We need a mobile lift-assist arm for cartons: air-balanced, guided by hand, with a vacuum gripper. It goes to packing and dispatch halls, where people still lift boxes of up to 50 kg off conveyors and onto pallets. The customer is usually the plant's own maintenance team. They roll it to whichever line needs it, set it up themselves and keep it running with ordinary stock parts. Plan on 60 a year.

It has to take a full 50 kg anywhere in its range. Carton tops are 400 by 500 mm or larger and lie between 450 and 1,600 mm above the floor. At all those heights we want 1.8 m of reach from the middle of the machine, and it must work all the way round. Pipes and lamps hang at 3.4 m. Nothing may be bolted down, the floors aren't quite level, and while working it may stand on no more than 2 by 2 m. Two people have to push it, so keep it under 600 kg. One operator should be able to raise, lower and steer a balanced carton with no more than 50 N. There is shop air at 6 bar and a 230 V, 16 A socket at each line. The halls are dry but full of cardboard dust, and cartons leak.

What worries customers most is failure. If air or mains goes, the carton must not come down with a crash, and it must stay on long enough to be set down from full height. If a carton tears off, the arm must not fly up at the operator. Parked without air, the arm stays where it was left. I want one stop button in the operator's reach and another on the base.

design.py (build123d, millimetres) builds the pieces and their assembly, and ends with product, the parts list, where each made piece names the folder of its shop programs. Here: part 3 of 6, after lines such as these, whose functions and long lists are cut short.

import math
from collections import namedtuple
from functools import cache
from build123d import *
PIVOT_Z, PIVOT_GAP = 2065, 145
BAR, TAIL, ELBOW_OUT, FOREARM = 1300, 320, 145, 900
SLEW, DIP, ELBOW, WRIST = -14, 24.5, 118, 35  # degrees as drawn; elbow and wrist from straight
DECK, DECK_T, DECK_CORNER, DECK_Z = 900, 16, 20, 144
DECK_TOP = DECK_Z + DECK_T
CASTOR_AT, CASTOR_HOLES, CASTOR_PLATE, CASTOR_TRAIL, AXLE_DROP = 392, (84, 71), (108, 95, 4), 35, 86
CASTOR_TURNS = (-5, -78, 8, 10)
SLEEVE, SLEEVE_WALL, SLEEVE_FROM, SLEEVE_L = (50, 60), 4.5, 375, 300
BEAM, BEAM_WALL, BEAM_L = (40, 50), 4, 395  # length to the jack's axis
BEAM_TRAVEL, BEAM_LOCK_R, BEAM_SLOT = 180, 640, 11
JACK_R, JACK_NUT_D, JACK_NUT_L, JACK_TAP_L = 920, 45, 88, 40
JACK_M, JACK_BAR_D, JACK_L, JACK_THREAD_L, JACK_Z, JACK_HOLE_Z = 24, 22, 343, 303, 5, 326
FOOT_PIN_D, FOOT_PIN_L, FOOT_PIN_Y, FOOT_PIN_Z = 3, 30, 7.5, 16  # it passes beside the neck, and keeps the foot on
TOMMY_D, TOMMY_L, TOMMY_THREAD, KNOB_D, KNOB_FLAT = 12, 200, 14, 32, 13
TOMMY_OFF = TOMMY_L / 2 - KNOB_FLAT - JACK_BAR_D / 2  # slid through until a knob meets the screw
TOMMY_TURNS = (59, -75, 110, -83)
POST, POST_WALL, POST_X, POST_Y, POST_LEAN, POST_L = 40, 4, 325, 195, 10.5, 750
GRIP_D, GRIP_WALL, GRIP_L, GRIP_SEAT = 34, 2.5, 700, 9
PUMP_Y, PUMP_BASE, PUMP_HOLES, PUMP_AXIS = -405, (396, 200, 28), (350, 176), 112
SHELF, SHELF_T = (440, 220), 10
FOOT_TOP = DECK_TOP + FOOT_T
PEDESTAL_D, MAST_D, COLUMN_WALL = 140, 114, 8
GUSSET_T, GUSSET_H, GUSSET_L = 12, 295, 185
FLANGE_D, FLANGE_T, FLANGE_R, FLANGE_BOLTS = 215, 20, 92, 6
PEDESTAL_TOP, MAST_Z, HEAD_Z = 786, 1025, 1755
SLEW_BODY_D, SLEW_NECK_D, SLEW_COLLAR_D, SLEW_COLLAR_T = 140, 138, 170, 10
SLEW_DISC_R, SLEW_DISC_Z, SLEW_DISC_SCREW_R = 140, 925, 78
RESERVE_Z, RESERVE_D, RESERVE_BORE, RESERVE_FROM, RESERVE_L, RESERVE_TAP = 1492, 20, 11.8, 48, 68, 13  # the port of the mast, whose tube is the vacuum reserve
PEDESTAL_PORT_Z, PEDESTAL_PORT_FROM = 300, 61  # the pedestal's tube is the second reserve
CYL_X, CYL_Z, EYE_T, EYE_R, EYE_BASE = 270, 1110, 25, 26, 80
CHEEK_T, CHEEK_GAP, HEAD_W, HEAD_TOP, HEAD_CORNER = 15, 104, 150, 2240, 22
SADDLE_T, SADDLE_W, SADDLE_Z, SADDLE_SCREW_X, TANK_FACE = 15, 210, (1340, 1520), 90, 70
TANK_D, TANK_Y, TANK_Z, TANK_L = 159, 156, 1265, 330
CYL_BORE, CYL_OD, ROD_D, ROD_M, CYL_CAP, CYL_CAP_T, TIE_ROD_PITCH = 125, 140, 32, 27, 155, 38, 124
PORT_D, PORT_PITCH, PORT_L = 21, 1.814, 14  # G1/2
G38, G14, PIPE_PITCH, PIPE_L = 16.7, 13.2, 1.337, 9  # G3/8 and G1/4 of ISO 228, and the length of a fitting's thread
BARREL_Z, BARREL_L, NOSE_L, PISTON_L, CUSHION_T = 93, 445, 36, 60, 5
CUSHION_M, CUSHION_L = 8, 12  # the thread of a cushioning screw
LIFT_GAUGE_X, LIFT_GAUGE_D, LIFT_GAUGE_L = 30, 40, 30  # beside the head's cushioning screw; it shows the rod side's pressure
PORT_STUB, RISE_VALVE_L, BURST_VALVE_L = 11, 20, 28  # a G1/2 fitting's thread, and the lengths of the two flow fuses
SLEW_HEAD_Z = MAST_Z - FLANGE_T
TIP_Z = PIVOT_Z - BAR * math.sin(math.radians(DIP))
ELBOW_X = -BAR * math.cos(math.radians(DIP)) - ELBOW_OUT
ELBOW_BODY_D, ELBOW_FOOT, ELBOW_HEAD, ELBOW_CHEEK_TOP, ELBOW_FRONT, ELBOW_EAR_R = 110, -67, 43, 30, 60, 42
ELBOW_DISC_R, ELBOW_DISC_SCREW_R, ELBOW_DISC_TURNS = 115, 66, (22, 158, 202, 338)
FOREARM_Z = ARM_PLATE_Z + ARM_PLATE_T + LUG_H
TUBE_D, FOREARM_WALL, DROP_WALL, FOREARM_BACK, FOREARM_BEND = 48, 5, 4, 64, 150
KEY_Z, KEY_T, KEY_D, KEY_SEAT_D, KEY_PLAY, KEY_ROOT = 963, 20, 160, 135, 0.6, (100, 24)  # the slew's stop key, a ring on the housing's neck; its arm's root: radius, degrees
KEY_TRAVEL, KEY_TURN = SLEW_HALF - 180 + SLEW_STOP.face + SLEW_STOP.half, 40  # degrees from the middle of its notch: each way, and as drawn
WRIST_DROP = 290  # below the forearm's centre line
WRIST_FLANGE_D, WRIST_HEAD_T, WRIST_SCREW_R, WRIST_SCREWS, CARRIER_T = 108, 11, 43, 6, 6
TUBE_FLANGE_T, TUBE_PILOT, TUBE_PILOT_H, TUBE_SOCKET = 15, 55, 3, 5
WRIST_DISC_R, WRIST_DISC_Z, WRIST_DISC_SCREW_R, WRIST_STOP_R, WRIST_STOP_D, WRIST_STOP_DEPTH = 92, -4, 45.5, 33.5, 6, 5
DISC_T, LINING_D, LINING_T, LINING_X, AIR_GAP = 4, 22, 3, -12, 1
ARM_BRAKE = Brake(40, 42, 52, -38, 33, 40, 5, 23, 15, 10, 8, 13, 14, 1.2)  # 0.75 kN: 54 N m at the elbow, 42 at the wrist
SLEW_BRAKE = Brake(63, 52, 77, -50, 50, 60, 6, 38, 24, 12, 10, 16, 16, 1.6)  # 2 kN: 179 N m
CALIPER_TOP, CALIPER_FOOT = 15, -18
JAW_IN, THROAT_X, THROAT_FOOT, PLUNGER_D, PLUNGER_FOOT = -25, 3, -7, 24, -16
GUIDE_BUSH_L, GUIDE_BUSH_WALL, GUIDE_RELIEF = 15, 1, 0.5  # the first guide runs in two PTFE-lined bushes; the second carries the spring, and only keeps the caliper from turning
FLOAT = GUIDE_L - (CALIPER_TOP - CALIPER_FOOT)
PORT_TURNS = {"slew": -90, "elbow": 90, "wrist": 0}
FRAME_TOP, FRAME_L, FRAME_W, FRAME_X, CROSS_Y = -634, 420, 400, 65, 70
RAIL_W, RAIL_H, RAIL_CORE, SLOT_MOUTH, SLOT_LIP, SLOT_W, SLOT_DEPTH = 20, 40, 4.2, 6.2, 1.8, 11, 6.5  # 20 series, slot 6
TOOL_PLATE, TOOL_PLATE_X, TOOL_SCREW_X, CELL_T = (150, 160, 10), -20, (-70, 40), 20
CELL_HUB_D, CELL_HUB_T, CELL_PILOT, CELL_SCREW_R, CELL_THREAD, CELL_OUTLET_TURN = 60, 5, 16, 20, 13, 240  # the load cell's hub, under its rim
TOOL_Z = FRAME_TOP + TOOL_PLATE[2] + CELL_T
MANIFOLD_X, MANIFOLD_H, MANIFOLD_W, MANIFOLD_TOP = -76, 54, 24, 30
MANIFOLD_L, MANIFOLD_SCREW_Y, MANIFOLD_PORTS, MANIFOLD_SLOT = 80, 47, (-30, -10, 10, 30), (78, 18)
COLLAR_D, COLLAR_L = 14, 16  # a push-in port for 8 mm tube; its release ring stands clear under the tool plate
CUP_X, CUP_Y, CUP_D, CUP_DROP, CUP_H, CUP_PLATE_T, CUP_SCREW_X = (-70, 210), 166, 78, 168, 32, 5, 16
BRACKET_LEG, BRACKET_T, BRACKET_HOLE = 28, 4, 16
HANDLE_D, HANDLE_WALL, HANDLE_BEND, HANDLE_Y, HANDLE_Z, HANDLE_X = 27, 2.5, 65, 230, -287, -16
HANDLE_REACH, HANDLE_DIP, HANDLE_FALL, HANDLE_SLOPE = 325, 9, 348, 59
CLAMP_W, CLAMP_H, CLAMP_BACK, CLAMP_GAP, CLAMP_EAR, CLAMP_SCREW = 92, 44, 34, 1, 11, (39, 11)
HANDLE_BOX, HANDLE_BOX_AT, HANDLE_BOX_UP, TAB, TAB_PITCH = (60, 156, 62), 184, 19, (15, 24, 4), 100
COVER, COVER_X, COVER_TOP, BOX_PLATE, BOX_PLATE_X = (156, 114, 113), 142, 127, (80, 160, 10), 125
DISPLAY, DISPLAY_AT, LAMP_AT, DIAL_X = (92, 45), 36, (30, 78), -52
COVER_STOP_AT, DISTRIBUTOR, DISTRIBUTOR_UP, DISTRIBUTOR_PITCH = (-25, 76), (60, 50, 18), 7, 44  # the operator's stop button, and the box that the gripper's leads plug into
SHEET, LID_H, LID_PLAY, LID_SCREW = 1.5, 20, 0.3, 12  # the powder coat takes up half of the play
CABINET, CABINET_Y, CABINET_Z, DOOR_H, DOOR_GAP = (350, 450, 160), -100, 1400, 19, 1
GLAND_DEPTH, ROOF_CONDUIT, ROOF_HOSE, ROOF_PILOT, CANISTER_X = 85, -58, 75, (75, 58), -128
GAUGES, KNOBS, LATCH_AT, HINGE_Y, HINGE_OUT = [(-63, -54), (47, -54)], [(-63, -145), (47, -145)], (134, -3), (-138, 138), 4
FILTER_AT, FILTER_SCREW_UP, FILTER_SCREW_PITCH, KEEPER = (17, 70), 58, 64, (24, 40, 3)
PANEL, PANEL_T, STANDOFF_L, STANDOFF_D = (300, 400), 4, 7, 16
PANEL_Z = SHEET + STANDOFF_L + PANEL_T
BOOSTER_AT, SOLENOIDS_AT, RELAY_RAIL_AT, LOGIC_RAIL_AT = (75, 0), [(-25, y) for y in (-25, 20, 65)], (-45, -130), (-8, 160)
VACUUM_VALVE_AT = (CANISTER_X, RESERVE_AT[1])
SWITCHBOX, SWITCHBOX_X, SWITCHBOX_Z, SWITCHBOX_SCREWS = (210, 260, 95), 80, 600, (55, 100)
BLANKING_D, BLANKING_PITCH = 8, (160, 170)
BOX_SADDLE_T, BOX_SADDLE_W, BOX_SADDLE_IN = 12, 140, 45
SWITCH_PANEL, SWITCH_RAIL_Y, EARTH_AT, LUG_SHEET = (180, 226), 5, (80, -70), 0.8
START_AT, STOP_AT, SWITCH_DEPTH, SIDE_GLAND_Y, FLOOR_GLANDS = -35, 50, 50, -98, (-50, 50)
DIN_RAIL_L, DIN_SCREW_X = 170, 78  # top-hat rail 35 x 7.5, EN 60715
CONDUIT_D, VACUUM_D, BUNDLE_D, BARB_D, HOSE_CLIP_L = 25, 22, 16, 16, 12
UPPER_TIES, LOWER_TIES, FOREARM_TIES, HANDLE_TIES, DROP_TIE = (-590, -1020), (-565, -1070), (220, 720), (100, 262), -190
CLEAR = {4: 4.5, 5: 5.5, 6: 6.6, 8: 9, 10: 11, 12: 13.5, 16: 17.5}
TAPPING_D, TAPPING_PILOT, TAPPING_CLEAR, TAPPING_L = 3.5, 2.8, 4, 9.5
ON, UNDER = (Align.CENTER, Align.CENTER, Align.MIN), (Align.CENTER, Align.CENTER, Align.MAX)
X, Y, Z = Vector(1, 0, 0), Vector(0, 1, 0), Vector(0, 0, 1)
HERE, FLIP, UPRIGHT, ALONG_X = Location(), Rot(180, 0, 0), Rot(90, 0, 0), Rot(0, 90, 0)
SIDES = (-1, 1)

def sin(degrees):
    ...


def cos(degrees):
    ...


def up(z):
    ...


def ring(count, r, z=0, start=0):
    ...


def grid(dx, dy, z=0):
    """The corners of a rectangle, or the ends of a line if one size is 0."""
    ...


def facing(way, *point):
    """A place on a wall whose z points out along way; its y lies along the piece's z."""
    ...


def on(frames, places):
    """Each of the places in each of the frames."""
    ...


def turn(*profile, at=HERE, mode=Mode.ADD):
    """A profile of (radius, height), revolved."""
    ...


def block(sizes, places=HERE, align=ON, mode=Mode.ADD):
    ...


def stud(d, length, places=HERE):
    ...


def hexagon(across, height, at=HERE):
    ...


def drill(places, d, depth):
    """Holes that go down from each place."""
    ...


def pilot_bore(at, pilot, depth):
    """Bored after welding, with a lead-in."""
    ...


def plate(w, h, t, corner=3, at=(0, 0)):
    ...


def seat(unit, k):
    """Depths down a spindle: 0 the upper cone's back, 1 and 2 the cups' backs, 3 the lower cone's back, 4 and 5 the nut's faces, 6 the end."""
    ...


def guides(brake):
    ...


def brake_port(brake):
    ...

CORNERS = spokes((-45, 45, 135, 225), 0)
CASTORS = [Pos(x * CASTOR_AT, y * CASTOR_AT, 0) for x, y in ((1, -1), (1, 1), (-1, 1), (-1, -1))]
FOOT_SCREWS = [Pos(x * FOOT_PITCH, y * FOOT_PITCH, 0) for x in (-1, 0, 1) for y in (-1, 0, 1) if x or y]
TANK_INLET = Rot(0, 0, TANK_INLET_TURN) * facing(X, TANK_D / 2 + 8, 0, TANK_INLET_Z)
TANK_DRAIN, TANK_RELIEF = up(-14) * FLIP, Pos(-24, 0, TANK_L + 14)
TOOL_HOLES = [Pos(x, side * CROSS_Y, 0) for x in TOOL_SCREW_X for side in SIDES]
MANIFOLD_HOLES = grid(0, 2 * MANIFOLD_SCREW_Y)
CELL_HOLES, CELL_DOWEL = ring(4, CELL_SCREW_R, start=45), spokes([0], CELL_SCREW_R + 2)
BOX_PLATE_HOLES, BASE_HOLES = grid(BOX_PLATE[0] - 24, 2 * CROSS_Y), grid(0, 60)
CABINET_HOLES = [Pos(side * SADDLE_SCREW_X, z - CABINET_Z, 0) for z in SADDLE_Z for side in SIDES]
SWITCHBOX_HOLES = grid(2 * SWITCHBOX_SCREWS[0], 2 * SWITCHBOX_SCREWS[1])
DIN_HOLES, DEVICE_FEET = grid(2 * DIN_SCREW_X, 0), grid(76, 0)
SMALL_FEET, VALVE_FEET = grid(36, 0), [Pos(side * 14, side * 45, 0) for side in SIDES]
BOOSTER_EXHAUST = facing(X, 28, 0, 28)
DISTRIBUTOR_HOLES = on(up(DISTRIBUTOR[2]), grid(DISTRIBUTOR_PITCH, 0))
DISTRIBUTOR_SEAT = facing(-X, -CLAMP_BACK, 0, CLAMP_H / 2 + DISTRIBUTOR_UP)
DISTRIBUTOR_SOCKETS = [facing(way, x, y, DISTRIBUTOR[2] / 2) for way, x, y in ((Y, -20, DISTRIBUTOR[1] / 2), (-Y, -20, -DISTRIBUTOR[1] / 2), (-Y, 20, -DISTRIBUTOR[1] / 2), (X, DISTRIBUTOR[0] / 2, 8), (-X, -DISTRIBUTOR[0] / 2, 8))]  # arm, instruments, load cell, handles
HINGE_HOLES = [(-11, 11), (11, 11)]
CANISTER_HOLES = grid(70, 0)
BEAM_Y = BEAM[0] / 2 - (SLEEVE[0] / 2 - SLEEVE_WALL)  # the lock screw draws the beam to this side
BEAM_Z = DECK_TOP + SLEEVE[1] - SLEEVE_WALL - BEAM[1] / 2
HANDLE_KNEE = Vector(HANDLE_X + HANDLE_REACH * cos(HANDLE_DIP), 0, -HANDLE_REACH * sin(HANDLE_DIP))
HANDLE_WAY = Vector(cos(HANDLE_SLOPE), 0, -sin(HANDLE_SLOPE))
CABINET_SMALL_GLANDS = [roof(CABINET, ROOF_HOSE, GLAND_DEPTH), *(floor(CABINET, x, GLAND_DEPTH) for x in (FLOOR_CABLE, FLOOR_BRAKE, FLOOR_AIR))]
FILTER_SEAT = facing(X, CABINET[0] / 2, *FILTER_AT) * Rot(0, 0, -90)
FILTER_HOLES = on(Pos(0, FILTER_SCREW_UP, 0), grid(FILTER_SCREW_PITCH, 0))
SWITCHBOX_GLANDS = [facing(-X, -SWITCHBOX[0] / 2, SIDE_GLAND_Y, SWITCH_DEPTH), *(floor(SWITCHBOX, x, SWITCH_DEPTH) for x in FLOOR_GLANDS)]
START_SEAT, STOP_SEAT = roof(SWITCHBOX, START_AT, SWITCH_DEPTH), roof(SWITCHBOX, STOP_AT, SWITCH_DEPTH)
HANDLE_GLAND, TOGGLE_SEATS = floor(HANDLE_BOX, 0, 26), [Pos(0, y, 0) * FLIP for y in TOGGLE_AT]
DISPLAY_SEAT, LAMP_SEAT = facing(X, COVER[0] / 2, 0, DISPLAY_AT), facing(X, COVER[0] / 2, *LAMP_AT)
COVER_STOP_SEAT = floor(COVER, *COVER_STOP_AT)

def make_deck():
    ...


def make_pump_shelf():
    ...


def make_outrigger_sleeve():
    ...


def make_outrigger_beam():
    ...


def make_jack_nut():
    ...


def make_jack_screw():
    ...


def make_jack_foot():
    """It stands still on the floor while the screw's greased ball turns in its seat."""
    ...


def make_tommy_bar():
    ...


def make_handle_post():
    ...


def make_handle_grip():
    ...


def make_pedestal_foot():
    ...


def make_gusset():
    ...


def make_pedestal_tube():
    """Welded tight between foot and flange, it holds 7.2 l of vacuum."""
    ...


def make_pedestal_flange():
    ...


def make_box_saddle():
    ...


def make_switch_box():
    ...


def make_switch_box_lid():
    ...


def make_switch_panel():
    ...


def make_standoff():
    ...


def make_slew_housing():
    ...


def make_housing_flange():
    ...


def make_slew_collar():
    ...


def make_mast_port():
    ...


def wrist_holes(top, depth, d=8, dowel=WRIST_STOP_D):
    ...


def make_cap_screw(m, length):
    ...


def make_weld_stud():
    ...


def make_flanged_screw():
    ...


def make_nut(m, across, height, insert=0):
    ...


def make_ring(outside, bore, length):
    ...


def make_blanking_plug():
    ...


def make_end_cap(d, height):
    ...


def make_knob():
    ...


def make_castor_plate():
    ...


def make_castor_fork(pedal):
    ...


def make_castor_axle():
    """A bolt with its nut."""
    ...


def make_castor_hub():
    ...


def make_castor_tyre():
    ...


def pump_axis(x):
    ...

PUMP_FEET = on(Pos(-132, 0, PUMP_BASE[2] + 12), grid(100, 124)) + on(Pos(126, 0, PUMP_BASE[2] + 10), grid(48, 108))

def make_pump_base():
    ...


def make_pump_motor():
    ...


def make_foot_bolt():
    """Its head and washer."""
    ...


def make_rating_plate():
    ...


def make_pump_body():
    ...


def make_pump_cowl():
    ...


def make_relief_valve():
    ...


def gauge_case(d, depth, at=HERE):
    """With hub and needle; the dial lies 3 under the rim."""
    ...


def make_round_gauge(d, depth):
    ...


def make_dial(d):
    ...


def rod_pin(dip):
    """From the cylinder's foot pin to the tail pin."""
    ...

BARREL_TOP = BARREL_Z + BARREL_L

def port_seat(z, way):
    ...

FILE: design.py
@cache
def make_cushion_screw():
    with BuildPart() as screw:
        stud(12, 4)
        stud(CUSHION_M, CUSHION_L, FLIP)
        block((12, 1.2, 1.5), up(2.5), mode=Mode.SUBTRACT)
    return screw.part


@cache
def make_lift_gauge():
    """In the cylinder's own head, so it reads the trapped air when the blocking valve is shut."""
    with BuildPart() as gauge:
        stud(G14, PIPE_L, FLIP)
        hexagon(17, 8)
        gauge_case(LIFT_GAUGE_D, LIFT_GAUGE_L - 8, up(8))
    return gauge.part


BLOCKER_IN, BLOCKER_PILOT = facing(Y, 0, 30, 23), facing(Y, 0, 20, 51)


@cache
def make_blocking_valve():
    """A banjo that screws into the cylinder's port. Its poppet is drawn open, and shuts without pilot air; the button bleeds the cylinder for service."""
    with BuildPart() as valve:
        hexagon(24, 10)
        stud(26, 26, up(10))
        hexagon(24, 9, up(36))
        stud(10, 11, up(45))
        stud(22, 30, BLOCKER_IN * FLIP)
        stud(8, 20, BLOCKER_PILOT * FLIP)
        stud(7, 17, facing(-Y, 0, 0, 23))
        stud(PORT_D, PORT_STUB, FLIP)
        drill(up(30), 12, 30 + PORT_STUB)
        drill(BLOCKER_IN, 9, 30)
        drill(BLOCKER_IN, G38, PIPE_L + 3)
    return valve.part


@cache
def make_burst_valve():
    """It is screwed into the blocking valve's inlet, and takes the hose. Its sprung poppet is drawn open, and slams shut if the air rushes out."""
    with BuildPart() as valve:
        stud(G38, PIPE_L, FLIP)
        hexagon(21, 12)
        stud(20, BURST_VALVE_L)
        drill(up(BURST_VALVE_L), 9, BURST_VALVE_L + PIPE_L)
    return valve.part


@cache
def make_rise_valve():
    """A flow fuse between the cap's port and the silencer. Its sprung poppet is drawn open; it shuts if the arm rises too fast, and the trapped air brakes the piston."""
    with BuildPart() as valve:
        stud(PORT_D, PORT_STUB, FLIP)
        hexagon(27, RISE_VALVE_L)
        drill(up(RISE_VALVE_L), PORT_D, PORT_L)
        drill(up(RISE_VALVE_L), 12, RISE_VALVE_L + PORT_STUB)
    return valve.part


DUMP_OUT, DUMP_PLUG = facing(-Y, 0, -22, 25), facing(X, 35, 42, 25)


@cache
def make_dump_valve():
    """An angle valve in the head's second port, drawn shut; y is up."""
    with BuildPart() as valve:
        stud(PORT_D, PORT_STUB, FLIP)
        hexagon(24, 8)
        block((34, 44, 34), up(8))
        stud(30, 40, facing(Y, 0, 22, 25))  # coil
        block((20, 26, 24), DUMP_PLUG, UNDER)
        drill(up(20), 12, 20 + PORT_STUB)
        drill(DUMP_OUT, PORT_D, PORT_L)
    return valve.part


@cache
def make_dump_relief():
    """It closes again at the no-load pressure, so that the empty arm floats."""
    with BuildPart() as valve:
        stud(PORT_D, PORT_STUB, FLIP)
        hexagon(24, 10)
        turn((0, 10), (12, 10), (12, 44), (4, 44), (4, 54), (0, 54))
        drill(up(22), 12, 22 + PORT_STUB)
        drill(facing(Y, 0, 12, 17), 9, 24)
    return valve.part


@cache
def make_silencer():
    with BuildPart() as silencer:
        hexagon(22, 7)
        turn((0, 7), (9.5, 7), (8.5, 22), (0, 24))
        stud(PORT_D, PORT_STUB, FLIP)
        drill(up(19), 12, 19 + PORT_STUB)
    return silencer.part


@cache
def make_brake_cylinder(brake):
    """Air over the piston holds the brake off."""
    with BuildPart() as body:
        with BuildSketch():
            RectangleRounded(brake.width, brake.width, 6)
        extrude(amount=-brake.height)
        stud(12, 14, brake_port(brake) * FLIP)
        drill(up(-5), brake.bore, brake.height - 10)
        drill(HERE, 16.1, 5)
        drill(brake_port(brake), 3, 24)
        drill(Pos(16, 0, 5 - brake.height), 3, 5)  # breather
        drill(grid(brake.pitch, brake.pitch), CLEAR[brake.screw], brake.height)
    return body.part


@cache
def make_brake_piston(brake):
    r, low, top = brake.bore / 2 - 0.05, 5 - brake.height, PLUNGER_FOOT - CALIPER_FOOT
    with BuildPart() as piston:
        turn((0, low), (12, low), (12, low + 5), (r, low + 5), (r, low + 11), (8, low + 11), (8, top), (0, top))
        drill(up(top), 8, 12)
    return piston.part


# ---- Bought units: air and electrical gear; a panel's outer face lies at z = 0

@cache
def make_receiver():
    r, straps = TANK_D / 2, [z - TANK_Z for z in SADDLE_Z]
    with BuildPart() as tank:
        for inset, mode in ((0, Mode.ADD), (3, Mode.SUBTRACT)):
            with BuildSketch(Plane.XZ) as section:
                with Locations((0, inset)):
                    Rectangle(r - inset, TANK_L - 2 * inset, align=Align.MIN)
                fillet(section.vertices().group_by(Axis.X)[-1], 45 - inset)
            revolve(axis=Axis.Z, mode=mode)
        block((SADDLE_W, 4, 30), [Pos(0, TANK_FACE - TANK_Y + 2, z - 15) for z in straps])
        block((40, 4.5, 30), [Pos(0, TANK_FACE - TANK_Y + 6, z - 15) for z in straps])
        drill([facing(Y, side * SADDLE_SCREW_X, TANK_FACE - TANK_Y + 4, z) for z in straps for side in SIDES], CLEAR[8], 4)
        stud(22, 24, up(TANK_L))  # outlet
        stud(20, 14, on([TANK_DRAIN, TANK_RELIEF], FLIP))
        stud(26, 11, TANK_INLET * FLIP)
        drill(up(TANK_L + 24), 8, 30)
        drill([TANK_DRAIN, TANK_RELIEF], G14, 18)
        drill(TANK_INLET, G38, 14)
    return tank.part


@cache
def make_drain_cock():
    with BuildPart() as cock:
        stud(G14, PIPE_L, FLIP)
        hexagon(17, 22)
        stud(8, 10, up(22))
        stud(6, 14, facing(X, 0, 0, 12))
        block((5, 26, 8), Pos(16, 0, 8))
    return cock.part


@cache
def make_safety_valve():
    with BuildPart() as valve:
        stud(G14, PIPE_L, FLIP)
        hexagon(17, 8)
        turn((0, 8), (7.5, 8), (7.5, 36), (3, 36), (3, 40), (7, 40), (7, 46), (0, 46))
        drill(facing(Y, 0, 7.5, 14), 5, 15)
    return valve.part


SHUT_OFF_L, INLET_MOUTH = 52, facing(-Y, 0, -30, 15)


@cache
def make_shut_off_valve():
    """Its sleeve, slid back and padlocked, shuts the supply and vents the receiver."""
    with BuildPart() as valve:
        stud(G38, PIPE_L, FLIP)
        hexagon(22, SHUT_OFF_L)
        turn((0, 14), (16, 14), (16, 19), (14, 21), (14, 35), (16, 37), (16, 42), (0, 42))
        drill(up(SHUT_OFF_L), G38, PIPE_L + 3)
        drill(up(SHUT_OFF_L), 9, SHUT_OFF_L + PIPE_L)
    return valve.part


@cache
def make_inlet_elbow():
    with BuildPart() as elbow:
        stud(G38, PIPE_L, FLIP)
        hexagon(21, 5)
        stud(20, 26)
        stud(18, 30, INLET_MOUTH * FLIP)
        drill(up(20), 9, 20 + PIPE_L)
        drill(INLET_MOUTH, 8, 30)
    return elbow.part


@cache
def make_air_plug():
    with BuildPart() as plug:
        turn((0, 0), (9, 0), (9, 24), (6, 26), (6, 32), (4.5, 33), (4.5, 36), (6, 37), (6, 40), (5, 41), (5, 46), (0, 46))
        drill(up(46), 7.2, 46)
    return plug.part


@cache
def make_reserve_fitting():
    with BuildPart() as fitting:
        stud(G14, PIPE_L, FLIP)
        hexagon(21, 8)
        stud(19, 24)
        drill(up(24), 9, 24 + PIPE_L)
    return fitting.part


FILTER_IN, FILTER_OUT = Pos(-45, 0, 40) * Rot(-90, 0, 0), Pos(45, 0, 40) * Rot(90, 0, 180)


@cache
def make_filter_regulator():
    """y is up, and the cabinet's wall lies at z = 0."""
    upright = Pos(0, 0, 40) * Rot(-90, 0, 0)
    with BuildPart() as unit:
        block((54, 60, 54), Pos(0, 0, 13))
        turn((0, -46), (24, -46), (26, -30), (27, 30), (22, 42), (21, 58), (19, 60), (17, 95), (0, 95), at=upright)
        block((3, 3, 26), on(upright, ring(12, 17.6, 67)))  # the knob's ribs
        block((FILTER_SCREW_PITCH + 14, 26, 6), Pos(0, FILTER_SCREW_UP - 4, 0))
        block((44, 3, 24), Pos(0, FILTER_SCREW_UP - 10, 0))
        stud(24, 58, Pos(-29, 0, 40) * ALONG_X)
        drill(on(up(6), FILTER_HOLES), 5, 6)
    return unit.part


@cache
def make_filter_elbow():
    """The hose leaves along z, and the regulator lies toward x."""
    with BuildPart() as elbow:
        stud(17, 24, up(-8.5))
        stud(20, 12, up(12))
        stud(15, 11, ALONG_X)
        hexagon(21, 5, ALONG_X * up(11))
    return elbow.part


@cache
def make_filter_bowl():
    with BuildPart() as bowl:
        turn((19, 0), (19, -72), (12, -86), (5, -88), (5, -98), (0, -98), (0, -85), (10.5, -83), (16.5, -71), (16.5, 0))
    return bowl.part


@cache
def make_filter_guard():
    with BuildPart() as guard:
        turn((19, 0), (22, 0), (22, -70), (19, -70))
        with BuildSketch(*(Plane(Rot(0, 0, angle) * facing(X, 0, 0, -38)) for angle in (0, 60, 120))):
            SlotOverall(46, 11, rotation=90)
        extrude(amount=23, both=True, mode=Mode.SUBTRACT)
    return guard.part


CANISTER_BARB = facing(X, 42, 0, 52)


@cache
def make_vacuum_filter():
    with BuildPart() as canister:
        turn((0, 0), (42, 0), (44, 2), (44, 68), (47, 68), (47, 85), (43, 90), (0, 90))
        stud(BARB_D, 24, [FLIP, CANISTER_BARB])
        stud(28, 14, CANISTER_BARB * up(-4))
        drill(on(FLIP, CANISTER_HOLES), 5, 11)
    return canister.part


@cache
def make_filter_clip():
    with BuildPart() as clip:
        with BuildSketch(Plane.XZ):
            Polygon((44, 38), (47, 38), (50, 60), (50, 92), (39, 92), (39, 90), (47, 90), (47, 67), (44, 64), align=None)
        extrude(amount=5, both=True)
    return clip.part


@cache
def make_vacuum_valve():
    """Pump below, cups above; the barb on its side, behind the check valve, leads to the reserve."""
    rise = GLAND_DEPTH - PANEL_Z
    with BuildPart() as valve:
        block((44, 104, 3))
        drill(on(up(3), VALVE_FEET), CLEAR[4], 3)
        block((44, 70, rise + 16), up(3))
        stud(BARB_D, 118, facing(Y, 0, -59, rise))
        stud(10, 18, facing(X, 22, 0, rise))
        block((22, 26, 26), Pos(33, -15, 8))
    return valve.part


@cache
def make_gland(m, bore):
    with BuildPart() as gland:
        hexagon(m + 4, 5)
        turn((0, -9), (m / 2, -9), (m / 2, 5), (m / 2 + 1.5, 5), (m / 2 + 1.5, 16), (bore / 2 + 1, 20), (0, 20))
        drill(up(20), bore, 29)
    return gland.part


def make_panel_nut(m):
    return make_nut(m, m + 4 + (m > 30) * 2, 4)


@cache
def make_door_gauge():
    with BuildPart() as gauge:
        gauge_case(50, 6)
        stud(40, 22, FLIP)
        stud(10, 36, FLIP)
    return gauge.part


@cache
def make_precision_regulator():
    with BuildPart() as regulator:
        block((36, 36, 56), up(-SHEET), UNDER)
        turn((0, -SHEET), (10, -SHEET), (10, 6), (3, 6), (3, 14), (8.5, 14), (8.5, 23), (7, 24), (0, 24))
    return regulator.part


@cache
def make_latch():
    with BuildPart() as latch:
        with BuildSketch():
            SlotOverall(88, 28, rotation=90)
        extrude(amount=7)
        chamfer(latch.faces().sort_by(Axis.Z)[-1].edges(), 2)
        stud(20, 23, FLIP)
        drill(up(7), 10.1, 30)
    return latch.part


LATCH_CAM_Z = -23


@cache
def make_latch_key():
    with BuildPart() as key:
        stud(10, 11 - LATCH_CAM_Z, up(LATCH_CAM_Z - 4))
        with BuildSketch(Plane.XY.offset(7)):
            with Locations((0, -4)):
                SlotOverall(60, 14, rotation=90)
        extrude(amount=4)
    return key.part


@cache
def make_latch_cam():
    with BuildPart() as cam:
        plate(44, 18, 4, 4, (12, 0))
        drill(up(4), 10, 4)
    return cam.part


@cache
def make_hinge_leaf(way):
    """The pin lies along y; the leaf reaches toward way along x and lies on z = -HINGE_OUT."""
    with BuildPart() as leaf:
        block((13, 40, 3), Pos(way * 11, 0, -HINGE_OUT))
        for y, length in ([(-20, 11), (9, 11)] if way < 0 else [(-8.9, 17.8)]):
            stud(2 * HINGE_OUT, length, facing(Y, 0, y, 0))
            block((6, length, 3), Pos(way * 3, y + length / 2, -HINGE_OUT))
        if way < 0:
            stud(4, 40, facing(Y, 0, -20, 0))
        else:
            drill(facing(Y, 0, 20, 0), 4.1, 40)
        drill([Pos(way * dz, dy, 3 - HINGE_OUT) for dy, dz in HINGE_HOLES], TAPPING_CLEAR, 3)
    return leaf.part


def device_foot(width):
    block((88, width, 3))
    drill(on(up(3), DEVICE_FEET), CLEAR[4], 3)


@cache
def make_booster():
    with BuildPart() as booster:
        device_foot(50)
        block((56, 56, 46), up(3))
        turn((0, 49), (32, 49), (32, 60), (18, 72), (7, 72), (7, 82), (0, 82))
        stud(20, 88, facing(Y, 0, -44, 28))
        drill(BOOSTER_EXHAUST, PORT_D, PORT_L)
    return booster.part


@cache
def make_throttle():
    with BuildPart() as throttle:
        stud(PORT_D, PORT_STUB, FLIP)
        hexagon(24, 8)
        stud(21, 24)
        stud(6, 32)
    return throttle.part


@cache
def make_small_device(cap_d):
    """The pressure switch or the transducer with its plug, or the limiter with its sealed cap."""
    with BuildPart() as device:
        block((44, 24, 3))
        drill(on(up(3), SMALL_FEET), CLEAR[4], 3)
        block((24, 24, 40), up(3))
        stud(cap_d, 12, up(43))
    return device.part


@cache
def make_solenoid_valve():
    with BuildPart() as valve:
        device_foot(24)
        block((62, 22, 34), up(3))
        block((22, 22, 26), Pos(-20, 0, 37))
        stud(10, 12, [Pos(2, 0, 37), Pos(20, 0, 37)])
    return valve.part

@cache
def make_din_rail():
    half = [(12.5, 0), (13.5, 0), (13.5, 6.5), (17.5, 6.5), (17.5, 7.5), (12.5, 7.5), (12.5, 1), (0, 1), (0, 0)]
    with BuildPart() as profile:
        with BuildSketch(Plane.YZ):
            Polygon(*half[1:], align=None)
            mirror(about=Plane.YZ)
        extrude(amount=DIN_RAIL_L / 2, both=True)
        drill(on(up(1), DIN_HOLES), CLEAR[4], 1)
    return profile.part


MODULE_SHOULDER = 48


@cache
def make_rail_module(width, height, depth):
    with BuildPart() as module:
        block((width, height, min(depth, MODULE_SHOULDER) - 4), up(4))
        block((width, 45, depth - 4), up(4))
        block((width, 35, 1), up(6.5), mode=Mode.SUBTRACT)
        block((width, 34, 6.5), mode=Mode.SUBTRACT)
    return module.part


@cache
def make_panel_device(head_d, head_h, depth):
    """A 22 mm button, switch or lamp."""
    with BuildPart() as device:
        turn((0, -depth), (9, -depth), (9, -14), (11, -14), (11, 0), (14, 0), (14, 4), (min(head_d / 2, 11), 4), (min(head_d / 2, 11), head_h - 9), (head_d / 2, head_h - 8), (head_d / 2, head_h - 3), (head_d / 2 - 4, head_h), (0, head_h))
    return device.part


@cache
def make_toggle():
    with BuildPart() as toggle:
        block((18, 28, 24), up(-SHEET), UNDER)
        stud(12, 11, up(-SHEET))
        turn((0, 0), (2, 0), (3, 17), (2, 19), (0, 19), at=up(8) * Rot(7, 0, 0))
    return toggle.part


@cache
def make_display():
    with BuildPart() as meter:
        block((96, 48, 4))
        block((*DISPLAY, 72), align=UNDER)
        block((DISPLAY[0] + 1.4, 16, 3), up(-SHEET), UNDER)  # spring clips
        block((48, 20, 1), Pos(12, -3, 3), mode=Mode.SUBTRACT)
    return meter.part


@cache
def make_display_window():
    with BuildPart() as window:
        block((48, 20, 1))
    return window.part


VACUUM_DIAL = Pos(-14, 0, 49) * ALONG_X


@cache
def make_vacuum_gauge():
    with BuildPart() as gauge:
        hexagon(15, 8)
        stud(12, 36, up(-12))
        gauge_case(62, 28, VACUUM_DIAL)
    return gauge.part


@cache
def make_mains_plug():
    with BuildPart() as plug:
        turn((0, 0), (9, 0), (12, 22), (24, 44), (24, 96), (21.5, 96), (21.5, 132), (19, 132), (19, 100), (0, 100))
        stud(5, 28, ring(3, 10, 100))
    return plug.part


# ---- Bought units: gripper

CELL_OUTLET = Rot(0, 0, CELL_OUTLET_TURN) * facing(X, WRIST_FLANGE_D / 2 + 10, 0, (CELL_T + CELL_HUB_T) / 2)
MANIFOLD_BARB, MANIFOLD_GAUGE = up(MANIFOLD_H + 22), facing(X, MANIFOLD_W / 2 + 8, -8, 46)


@cache
def make_load_cell():
    """Its rim hangs on the tube flange, and its hub carries the tool plate. The handlebar is above it, so it weighs the gripper and its load alone."""
    rim, hub, pilot = WRIST_FLANGE_D / 2, CELL_HUB_D / 2, CELL_PILOT / 2
    with BuildPart() as cell:
        turn((0, -3), (pilot - 0.5, -3), (pilot, -2.5), (pilot, 0), (hub, 0), (hub, CELL_HUB_T), (rim - 1, CELL_HUB_T), (rim, CELL_HUB_T + 1), (rim, CELL_T - 1), (rim - 1, CELL_T), (0, CELL_T))
        stud(9, 12, CELL_OUTLET * FLIP)
        pilot_bore(up(CELL_T), TUBE_PILOT, TUBE_PILOT_H + 0.5)
        wrist_holes(CELL_T, CELL_T - CELL_HUB_T)
        drill(on(CELL_HOLES, FLIP), 8, CELL_THREAD)
        drill(on(CELL_DOWEL, FLIP), WRIST_STOP_D + 0.02, 14.5)
    return cell.part


@cache
def make_manifold():
    half = [(MANIFOLD_L / 2, 0), (MANIFOLD_L / 2, 20), (MANIFOLD_TOP / 2, MANIFOLD_H)]
    ports = [Pos(0, y, -COLLAR_L) * FLIP for y in MANIFOLD_PORTS]
    with BuildPart() as manifold:
        with BuildSketch(Plane.YZ):
            Polygon(*half, *[(-y, z) for y, z in half[::-1]], align=None)
        extrude(amount=MANIFOLD_W / 2, both=True)
        block((MANIFOLD_W, 2 * MANIFOLD_SCREW_Y + 12, 4))
        stud(COLLAR_D, COLLAR_L, on(ports, FLIP))
        stud(BARB_D, 22, MANIFOLD_BARB * FLIP)
        stud(11, 8, MANIFOLD_GAUGE * FLIP)
        drill(on(up(4), MANIFOLD_HOLES), CLEAR[4], 4)
        block((12, MANIFOLD_L - 10, 10), up(8), mode=Mode.SUBTRACT)
        drill(MANIFOLD_BARB, 12, MANIFOLD_H + 10)
        drill(MANIFOLD_GAUGE, 6, 20)
        drill(ports, 8, COLLAR_L + 10)
    return manifold.part


@cache
def make_distributor():
    with BuildPart() as box:
        plate(*DISTRIBUTOR, 2)
        drill(DISTRIBUTOR_HOLES, CLEAR[4], DISTRIBUTOR[2])
        drill(DISTRIBUTOR_SOCKETS, 12, 10)
    return box.part


LEAD_PLUG_L = 30


@cache
def make_lead_plug():
    with BuildPart() as plug:
        turn((0, -8), (6, -8), (6, 0), (7.5, 0), (7.5, 10), (6.5, 11), (7.5, 12), (7.5, LEAD_PLUG_L), (0, LEAD_PLUG_L))
    return plug.part


@cache
def make_corner_bracket():
    """Its legs lie along x and y."""
    with BuildPart() as bracket:
        with BuildSketch():
            Polygon((0, 0), (BRACKET_LEG, 0), (BRACKET_LEG, BRACKET_T), (BRACKET_T, BRACKET_LEG), (0, BRACKET_LEG), align=None)
        extrude(amount=RAIL_W / 2 - 1, both=True)
        with Locations((BRACKET_T, BRACKET_T, 2)):
            Box(BRACKET_LEG, BRACKET_LEG, RAIL_W - 3, align=(Align.MIN, Align.MIN, Align.CENTER), mode=Mode.SUBTRACT)
        drill(BRACKET_SCREWS, CLEAR[5], BRACKET_T)
    return bracket.part


BRACKET_SCREWS = [facing(Y, BRACKET_HOLE, BRACKET_T, 0), facing(X, BRACKET_T, BRACKET_HOLE, 0)]


@cache
def make_slot_nut():
    """The slot's face lies at z = 0, and the slot runs along x."""
    half = [(2.9, -0.6), (2.9, -SLOT_LIP), (5, -SLOT_LIP), (5, -SLOT_LIP - 1.4), (3.4, -SLOT_LIP - 3.2)]
    with BuildPart() as nut:
        with BuildSketch(Plane.YZ):
            Polygon(*half, *[(-a, b) for a, b in half[::-1]], align=None)
        extrude(amount=5, both=True)
        drill(HERE, 5, SLOT_DEPTH)
    return nut.part


STEM_L = CUP_DROP - RAIL_H - CUP_PLATE_T - CUP_H


@cache
def make_cup_stem():
    """The cup plate's underside lies at z = 0; the push-in elbow points to -y."""
    with BuildPart() as stem:
        turn((0, 30), (6, 30), (6, 0), (5, -6), (5, -44), (8, -44), (8, 16 - STEM_L), (19, 13 - STEM_L), (22, -STEM_L), (0, -STEM_L))
        hexagon(19, 6, up(-6))
        hexagon(19, 28, up(-72))
        stud(13, 30, facing(-Y, 0, 0, -60))
        drill(up(-STEM_L) * FLIP, 6, STEM_L - 57)
        drill(facing(-Y, 0, -30, -60), 6, 30)
    return stem.part


@cache
def make_suction_cup():
    r = CUP_D / 2
    with BuildPart() as cup:
        turn((3, 0), (r - 11, 0), (r, -12), (r, -14), (r - 10, -22), (r, -CUP_H), (r - 2.5, -CUP_H), (r - 14, -22), (r - 4, -13), (r - 13, -5), (3, -5))
    return cup.part


@cache
def make_cable_tie(size, corner, hose, d):
    """Round a tube of that size and corner radius, and a hose of d whose centre lies hose away along x."""
    core = size / 2 - corner
    lean = math.degrees(math.acos((corner - d / 2) / math.hypot(hose - core, core)) - math.atan2(core, hose - core))
    with BuildPart() as tie:
        for extra, mode in ((1.4, Mode.ADD), (0, Mode.SUBTRACT)):
            half = [(core + (corner + extra) * cos(lean), core + (corner + extra) * sin(lean)), (hose + (d / 2 + extra) * cos(lean), (d / 2 + extra) * sin(lean))]
            with BuildSketch():
                Polygon(*[(x, -y) for x, y in half], *half[::-1], align=None)
                if core:
                    RectangleRounded(size + 2 * extra, size + 2 * extra, corner + extra)
                else:
                    Circle(corner + extra)
                with Locations((hose, 0)):
                    Circle(d / 2 + extra)
            extrude(amount=4, both=True, mode=mode)
    return tie.part


# ---- Frames of the bodies, as drawn
MAST = Rot(0, 0, SLEW)
BRACKET = MAST * Pos(ELBOW_X, 0, TIP_Z)
ARM = BRACKET * Rot(0, 0, 180 + ELBOW)
WRIST_AT = Pos(FOREARM, 0, FOREARM_Z - WRIST_DROP)
CYLINDER = MAST * Pos(CYL_X, 0, CYL_Z) * Rot(0, math.degrees(math.atan2(rod_pin(DIP).X, rod_pin(DIP).Z)), 0)
CAB = Pos(0, CABINET_Y, CABINET_Z) * UPRIGHT
DOOR_FACE = CABINET[2] + DOOR_GAP + DOOR_H
SWITCH_BOX = Plane((SWITCHBOX_X, 0, SWITCHBOX_Z), x_dir=Y, z_dir=X).location
PUMP = Pos(0, PUMP_Y, DECK_TOP + SHELF_T)
HOOD = Pos(COVER_X, 0, FRAME_TOP + COVER_TOP) * FLIP
HINGES = [Plane((-CABINET[0] / 2 - HINGE_OUT, y, CABINET[2] + DOOR_GAP / 2), x_dir=Z, z_dir=-X).location for y in HINGE_Y]
BRAKES = {"slew": ("mast", Pos(SLEW_DISC_R, 0, SLEW_DISC_Z)), "elbow": ("bracket", Rot(0, 0, 180) * Pos(ELBOW_DISC_R, 0, ELBOW_HEAD - DISC_T / 2)), "wrist": ("forearm", WRIST_AT * Pos(WRIST_DISC_R, 0, WRIST_DISC_Z))}
PUCKS = {axis: Pos(LINING_X, 0, CALIPER_FOOT) * Rot(0, 0, angle) for axis, angle in PORT_TURNS.items()}
FRAMES = {
    "trolley": HERE, "mast": MAST, "stop key": Rot(0, 0, 180 + KEY_TURN) * up(KEY_Z), "upper": MAST * up(PIVOT_Z) * Rot(0, -DIP, 0), "lower": MAST * up(PIVOT_Z - PIVOT_GAP) * Rot(0, -DIP, 0), "bracket": BRACKET, "forearm": ARM,
    "gripper": ARM * WRIST_AT * Rot(0, 0, WRIST), "cylinder": CYLINDER, "rod": CYLINDER * up(rod_pin(DIP).length), "door": MAST * CAB * up(DOOR_FACE), "latch": MAST * CAB * Pos(*LATCH_AT, DOOR_FACE),
}
for axis, (carrier, place) in BRAKES.items():
    FRAMES[f"{axis} caliper"] = FRAMES[f"{axis} piston"] = FRAMES[carrier] * place
for k, corner in enumerate(CORNERS):
    FRAMES[f"outrigger {k + 1}"] = corner * Pos(JACK_R, BEAM_Y, 0)
    FRAMES[f"jack {k + 1}"] = FRAMES[f"foot {k + 1}"] = Pos(FRAMES[f"outrigger {k + 1}"].position) * Rot(0, 0, TOMMY_TURNS[k])
    FRAMES[f"tommy {k + 1}"] = FRAMES[f"jack {k + 1}"] * Pos(TOMMY_OFF, 0, JACK_Z + JACK_HOLE_Z)
    FRAMES[f"castor {k + 1}"] = CASTORS[k] * up(DECK_Z) * Rot(0, 0, CASTOR_TURNS[k])
    FRAMES[f"wheel {k + 1}"] = FRAMES[f"castor {k + 1}"] * facing(Y, CASTOR_TRAIL, 0, -AXLE_DROP)
FOUR = (1, 2, 3, 4)
Copy = namedtuple("Copy", "name piece body place")
COPIES = []


def fit(piece, part, **bodies):
    """Copies of a piece at places in the frames of the bodies named."""
    placed = [(body, place) for body, places in bodies.items() for place in on(FRAMES[body], places)]
    COPIES.extend(Copy(f"{piece}-{k + 1}", piece, body, place) for k, (body, place) in enumerate(placed))
    return [place * part for _, place in placed]


def each(kind, places, which=FOUR):
    return {f"{kind} {k}": places for k in which}


def brakes(kind, places, which=BRAKES):
    return {f"{axis} {kind}": places for axis in which}


def races(unit, at):
    """Both bearings of a swivel, back to back."""
    return [at * up(seat(unit, 1)), at * up(seat(unit, 2)) * FLIP]


def across(places, y):
    """On both sides of the arm's middle plane, looking outward."""
    return on(places, [facing(Y * side, 0, side * y, 0) for side in SIDES])


def cheeks(place, inner):
    return on(place, [Pos(0, -inner, 0) * UPRIGHT, Pos(0, inner + CHEEK_T, 0) * UPRIGHT])


def under(places, depth=SHEET):
    return on(places, up(-depth) * FLIP)


def lid_on(box):
    return up(box[2] + 2 * SHEET) * Rot(0, 180, 0)


if __name__ == "__main__":
    HEAD_PINS, TIP_PINS, BAR_ENDS = [up(PIVOT_Z), up(PIVOT_Z - PIVOT_GAP)], [Pos(ELBOW_OUT, 0, 0), Pos(ELBOW_OUT, 0, -PIVOT_GAP)], [HERE, Pos(-BAR, 0, 0)]
    SLEW_AT, ELBOW_AT = up(SLEW_HEAD_Z), up(ELBOW_HEAD)
    GRIP_AT = Pos(POST_X + POST_L * sin(POST_LEAN), 0, DECK_TOP + POST_L * cos(POST_LEAN))
    SWITCH_RAIL, IN_PANEL = SWITCH_BOX * Pos(0, SWITCH_RAIL_Y, PANEL_Z), CAB * up(PANEL_Z)
    RELAY_RAIL, LOGIC_RAIL = on(IN_PANEL, [Pos(*RELAY_RAIL_AT), Pos(*LOGIC_RAIL_AT)])
    TANK, RESERVE_PORT, PEDESTAL_PORT = Pos(0, TANK_Y, TANK_Z), facing(-Y, 0, -RESERVE_FROM, RESERVE_Z), facing(-Y, 0, -PEDESTAL_PORT_FROM, PEDESTAL_PORT_Z)
    INLET_ELBOW, JUNCTION = TANK * TANK_INLET * up(SHUT_OFF_L), up(HANDLE_Z - CLAMP_H / 2) * DISTRIBUTOR_SEAT
    EARTH_STUDS = on(SWITCH_BOX, [facing(-X, SWITCHBOX[0] / 2 - SHEET, EARTH_AT[1], SWITCH_DEPTH), lid_on(SWITCHBOX) * Pos(-EARTH_AT[0], EARTH_AT[1], SHEET)])
    EARTHS = [SWITCH_BOX * Pos(*EARTH_AT, PANEL_Z), *on(EARTH_STUDS, up(LUG_SHEET))]  # panel, box and lid
    TRIM = Vector(sin(HANDLE_SLOPE), 0, cos(HANDLE_SLOPE))
    HANDLE_BOXES = [up(HANDLE_Z) * Plane(HANDLE_KNEE + HANDLE_WAY * HANDLE_BOX_AT + TRIM * HANDLE_BOX_UP + Y * side * (HANDLE_Y - HANDLE_D / 2 - TAB[0] - HANDLE_BOX[0] / 2), x_dir=Y, z_dir=-TRIM).location for side in SIDES]
    FRAME_AT, BOX_AT = Pos(FRAME_X, 0, FRAME_TOP - RAIL_H / 2), Pos(BOX_PLATE_X, 0, FRAME_TOP)
    INNER_X, INNER_Y, CROSS_OUT = FRAME_L / 2 - RAIL_W, FRAME_W / 2 - RAIL_W, CROSS_Y + RAIL_W / 2
    ANGLES = [FRAME_AT * Pos(x * INNER_X, y, RAIL_H / 4) * Rot(0, 0, angle) for x, y, angle in ((-1, -INNER_Y, 0), (1, -INNER_Y, 90), (1, INNER_Y, 180), (-1, INNER_Y, 270), (-1, -CROSS_OUT, 270), (1, -CROSS_OUT, 180), (1, CROSS_OUT, 90), (-1, CROSS_OUT, 0))]
    ALONG_SCREWS, END_SCREWS = ([screw for screw in on(ANGLES, BRACKET_SCREWS) if abs(Plane(screw).z_dir.dot(way)) > 0.5] for way in (Y, X))
    CUPS = [Pos(x, side * CUP_Y, FRAME_TOP - RAIL_H - CUP_PLATE_T) * Rot(0, 0, 90 - 90 * side) for side in SIDES for x in CUP_X]
    MOUNT_HOLES = on(up(FRAME_TOP), TOOL_HOLES) + on(BOX_AT, BOX_PLATE_HOLES)
    DOOR_GAUGES, DOOR_KNOBS, FILTER = [Pos(*at) for at in GAUGES], [Pos(*at) for at in KNOBS], CAB * FILTER_SEAT
    SMALL_GLANDS = dict(trolley=on(SWITCH_BOX, SWITCHBOX_GLANDS), mast=on(CAB, CABINET_SMALL_GLANDS), gripper=on(HANDLE_BOXES, HANDLE_GLAND))
    PUMP_DIAL, FILTER_DIAL, BOWL = PUMP * Pos(210, -45, PUMP_AXIS + 102) * ALONG_X, FILTER * up(67), FILTER * Pos(0, -46, 40) * Rot(-90, 0, 0)
    CYL_IN, CYL_DUMP, CYL_VENT = port_seat(BARREL_TOP, X) * Rot(0, 0, 40), port_seat(BARREL_TOP, Y), port_seat(BARREL_Z - CYL_CAP_T, X)
    LIFT_HOSE, CELL_AT, MANIFOLD_AT = CYL_IN * BLOCKER_IN * up(BURST_VALVE_L), up(TOOL_Z - CELL_T), Pos(MANIFOLD_X, 0, FRAME_TOP + TOOL_PLATE[2])
    VALVE_BARBS = [CAB * facing(Y * side, CANISTER_X, VACUUM_VALVE_AT[1] + side * 59, GLAND_DEPTH) * Rot(0, 0, 90) for side in SIDES]
    PLUG, AIR_PLUG = Pos(1120, -745, 24) * Rot(0, 0, -35) * ALONG_X, Pos(1080, 420, 9) * Rot(0, 0, -15) * ALONG_X
    BAR_TIE, ROUND_TIE = Rot(0, 90, 0), TUBE_D / 2 + VACUUM_D / 2
    HANDLE_RUN = [up(HANDLE_Z) * Pos(HANDLE_X, side * HANDLE_Y, 0) * Rot(0, HANDLE_DIP, 0) * Pos(s, 0, 0) * Rot(0, -90, 0) for side in SIDES for s in HANDLE_TIES]

    ARM_AXES, SPRING_SEAT = ("elbow", "wrist"), up(CALIPER_FOOT - FLOAT)

    def in_brake(axis, at, first=0):
        """At that height on a brake's two guides, or on the second alone, on the body that carries it."""
        carrier, place = BRAKES[axis]
        return {carrier: on(on(place, guides(SLEW_BRAKE if axis == "slew" else ARM_BRAKE)[first:]), at)}

    def bushes(brake):
        """At both ends of the first guide's bore; z points out of it."""
        return on(guides(brake)[0], [up(CALIPER_TOP - GUIDE_BUSH_L), up(CALIPER_FOOT + GUIDE_BUSH_L) * FLIP])

    assembly = Compound(children=[
        *fit("Deck", make_deck(), trolley=up(DECK_Z)),  # Deck
        *fit("Pump shelf", make_pump_shelf(), trolley=PUMP * up(-SHELF_T)),  # Pump shelf
        *fit("Outrigger sleeve", make_outrigger_sleeve(), trolley=on(CORNERS, Pos(SLEEVE_FROM, 0, DECK_TOP + SLEEVE[1] / 2))),  # Outrigger sleeve
        *fit("Outrigger beam", make_outrigger_beam(), **each("outrigger", up(BEAM_Z))),  # Outrigger beam
        *fit("Jack nut", make_jack_nut(), **each("outrigger", up(DECK_TOP))),  # Jack nut
        *fit("Weld nut", make_nut(8, 14, 6.5), **each("outrigger", facing(Y, BEAM_LOCK_R - JACK_R, BEAM_WALL - BEAM[0] / 2, BEAM_Z))),  # Weld nut
        *fit("Lock screw", make_flanged_screw(), **each("outrigger", facing(-Y, BEAM_LOCK_R - JACK_R, -BEAM[0] / 2 - SLEEVE_WALL, BEAM_Z))),  # Lock screw
        *fit("Jack screw", make_jack_screw(), **each("jack", up(JACK_Z))),  # Jack screw
        *fit("Jack foot", make_jack_foot(), **each("foot", HERE)),  # Jack foot
        *fit("Foot pin", make_ring(FOOT_PIN_D, 1.8, FOOT_PIN_L), **each("foot", facing(X, -FOOT_PIN_L / 2, FOOT_PIN_Y, FOOT_PIN_Z))),  # Foot pin
        *fit("Tommy bar", make_tommy_bar(), **each("tommy", Pos(-TOMMY_L / 2, 0, 0) * ALONG_X)),  # Tommy bar
        *fit("Ball knob", make_knob(), **each("tommy", [facing(X * side, side * TOMMY_L / 2, 0, 0) for side in SIDES])),  # Ball knob
        *fit("Castor plate", make_castor_plate(), trolley=on(CASTORS, up(DECK_Z - CASTOR_PLATE[2]))),  # Castor plate
        *fit("Braked castor fork", make_castor_fork(True), **each("castor", HERE, (1, 2))),  # Braked castor fork
        *fit("Castor fork", make_castor_fork(False), **each("castor", HERE, (3, 4))),  # Castor fork
        *fit("Castor axle", make_castor_axle(), **each("castor", facing(Y, CASTOR_TRAIL, 0, -AXLE_DROP))),  # Castor axle
        *fit("Castor hub", make_castor_hub(), **each("wheel", HERE)),  # Castor hub
        *fit("Castor tyre", make_castor_tyre(), **each("wheel", HERE)),  # Castor tyre
        *fit("Castor screw", make_cap_screw(8, 16), trolley=under(on(CASTORS, grid(*CASTOR_HOLES, DECK_Z)), CASTOR_PLATE[2])),  # Castor screw
        *fit("Handle post", make_handle_post(), trolley=[Pos(POST_X, side * POST_Y, DECK_TOP) * Rot(0, POST_LEAN - 90, 0) for side in SIDES]),  # Handle post
        *fit("Handle grip", make_handle_grip(), trolley=GRIP_AT * facing(Y, 0, -GRIP_L / 2, 0)),  # Handle grip
        *fit("Grip plug", make_end_cap(GRIP_D - 2 * GRIP_WALL, 12), trolley=on(GRIP_AT, [facing(Y * -side, 0, side * GRIP_L / 2, 0) for side in SIDES])),  # Grip plug
        *fit("Pedestal foot", make_pedestal_foot(), trolley=up(DECK_TOP)),  # Pedestal foot
        *fit("Foot screw", make_cap_screw(12, 25), trolley=on(up(FOOT_TOP), FOOT_SCREWS)),  # Foot screw
        *fit("Pedestal tube", make_pedestal_tube(), trolley=up(FOOT_TOP)),  # Pedestal tube
        *fit("Pedestal port", make_mast_port(), trolley=PEDESTAL_PORT),  # Pedestal port
        *fit("Gusset", make_gusset(), trolley=on(CORNERS, Pos(PEDESTAL_D / 2, GUSSET_T / 2, FOOT_TOP) * UPRIGHT)),  # Gusset
        *fit("Pedestal flange", make_pedestal_flange(), trolley=up(PEDESTAL_TOP - FLANGE_T)),  # Pedestal flange
        *fit("Box saddle", make_box_saddle(), trolley=[up(SWITCHBOX_Z + side * SWITCHBOX_SCREWS[1] - BOX_SADDLE_T / 2) for side in SIDES]),  # Box saddle
        *fit("Pump base", make_pump_base(), trolley=PUMP),  # Pump base
        *fit("Pump motor", make_pump_motor(), trolley=PUMP),  # Pump motor
        *fit("Pump rating plate", make_rating_plate(), trolley=PUMP * facing(-Y, -130, -80, PUMP_AXIS)),  # Pump rating plate
        *fit("Pump body", make_pump_body(), trolley=PUMP),  # Pump body
        *fit("Pump foot bolt", make_foot_bolt(), trolley=on(PUMP, PUMP_FEET)),  # Pump foot bolt
        *fit("Pump cowl", make_pump_cowl(), trolley=PUMP * pump_axis(180)),  # Pump cowl
        *fit("Pump relief valve", make_relief_valve(), trolley=PUMP * facing(X * -1, 104, -42, PUMP_AXIS + 88)),  # Pump relief valve
        *fit("Pump gauge", make_round_gauge(54, 28), trolley=PUMP_DIAL),  # Pump gauge
        *fit("Pump dial", make_dial(54), trolley=PUMP_DIAL * up(24.5)),  # Pump dial
        *fit("Lock washer", make_ring(15, 8.4, 0.8), trolley=on(PUMP, grid(*PUMP_HOLES, 3))),  # Lock washer
        *fit("Pump screw", make_cap_screw(8, 12), trolley=on(PUMP, grid(*PUMP_HOLES, 3.8))),  # Pump screw
        *fit("Switch box", make_switch_box(), trolley=SWITCH_BOX),  # Switch box
        *fit("Switch box lid", make_switch_box_lid(), trolley=SWITCH_BOX * lid_on(SWITCHBOX)),  # Switch box lid
        *fit("Blanking plug", make_blanking_plug(), trolley=on(SWITCH_BOX * FLIP, grid(*BLANKING_PITCH))),  # Blanking plug
        *fit("Switch panel", make_switch_panel(), trolley=SWITCH_BOX * up(PANEL_Z - PANEL_T)),  # Switch panel
        *fit("Standoff", make_standoff(), trolley=on(SWITCH_BOX * up(SHEET), SWITCHBOX_HOLES), mast=on(CAB * up(SHEET), CABINET_HOLES)),  # Standoff
        *fit("Switch box screw", make_cap_screw(6, 25), trolley=on(SWITCH_BOX * up(PANEL_Z), SWITCHBOX_HOLES)),  # Switch box screw
        *fit("Mounting rail", make_din_rail(), trolley=SWITCH_RAIL, mast=[RELAY_RAIL, LOGIC_RAIL]),  # Mounting rail
        *fit("Rail screw", make_cap_screw(4, 6), trolley=on(SWITCH_RAIL * up(1), DIN_HOLES), mast=on(on([RELAY_RAIL, LOGIC_RAIL], up(1)), DIN_HOLES)),  # Rail screw
        *fit("Earth stud", make_weld_stud(), trolley=EARTH_STUDS),  # Earth stud
        *fit("Earth lug", make_ring(9, 4.3, LUG_SHEET), trolley=EARTHS),  # Earth lug
        *fit("Toothed washer", make_ring(8, 4.3, LUG_SHEET), trolley=on(EARTHS, up(LUG_SHEET))),  # Toothed washer
        *fit("Earth screw", make_cap_screw(4, 6), trolley=EARTHS[0] * up(2 * LUG_SHEET)),  # Earth screw
        *fit("Earth nut", make_nut(4, 7, 3.2), trolley=on(EARTHS[1:], up(2 * LUG_SHEET))),  # Earth nut
        *fit("Circuit breaker", make_rail_module(36, 82, 74), trolley=SWITCH_RAIL * Pos(-54, 0, 0)),  # Circuit breaker
        *fit("Contactor", make_rail_module(45, 110, 76), trolley=SWITCH_RAIL * Pos(-12, 0, 0)),  # Contactor
        *fit("Power supply", make_rail_module(35, 90, 58), trolley=SWITCH_RAIL * Pos(29, 0, 0)),  # Power supply
        *fit("Terminal block", make_rail_module(24, 56, 44), trolley=SWITCH_RAIL * Pos(60, 0, 0), mast=[RELAY_RAIL * Pos(x, 0, 0) for x in (-17, 8)]),  # Terminal block
        *fit("Relay block", make_rail_module(48, 78, 66), mast=RELAY_RAIL * Pos(46, 0, 0)),  # Relay block
        *fit("Logic relay", make_rail_module(72, 90, 58), mast=LOGIC_RAIL * Pos(-35, 0, 0)),  # Logic relay
        *fit("Safety relay", make_rail_module(23, 90, 62), mast=LOGIC_RAIL * Pos(13.5, 0, 0)),  # Safety relay
        *fit("Buffer module", make_rail_module(45, 90, 62), mast=LOGIC_RAIL * Pos(48.5, 0, 0)),  # Buffer module
        *fit("Pump switch", make_panel_device(28, 20, 36), trolley=SWITCH_BOX * START_SEAT),  # Pump switch
        *fit("Emergency stop button", make_panel_device(38, 32, 40), trolley=SWITCH_BOX * STOP_SEAT, gripper=HOOD * COVER_STOP_SEAT),  # Emergency stop button
        *fit("Warning lamp", make_panel_device(22, 14, 36), gripper=HOOD * LAMP_SEAT),  # Warning lamp
        *fit("Button nut", make_panel_nut(22), trolley=under(on(SWITCH_BOX, [START_SEAT, STOP_SEAT])), gripper=under(on(HOOD, [LAMP_SEAT, COVER_STOP_SEAT]))),  # Button nut

        *fit("Cable gland", make_gland(20, 14), **SMALL_GLANDS),  # Cable gland
        *fit("Gland nut", make_panel_nut(20), **{body: under(places) for body, places in SMALL_GLANDS.items()}),  # Gland nut
        *fit("Mains plug", make_mains_plug(), trolley=PLUG),  # Mains plug
        *fit("Air plug", make_air_plug(), trolley=AIR_PLUG),  # Air plug
        *fit("Slew housing", make_slew_housing(), trolley=SLEW_AT),  # Slew housing
        *fit("Housing flange", make_housing_flange(), trolley=up(PEDESTAL_TOP)),  # Housing flange
        *fit("Slew collar", make_slew_collar(), trolley=up(SLEW_DISC_Z - DISC_T / 2 - SLEW_COLLAR_T)),  # Slew collar
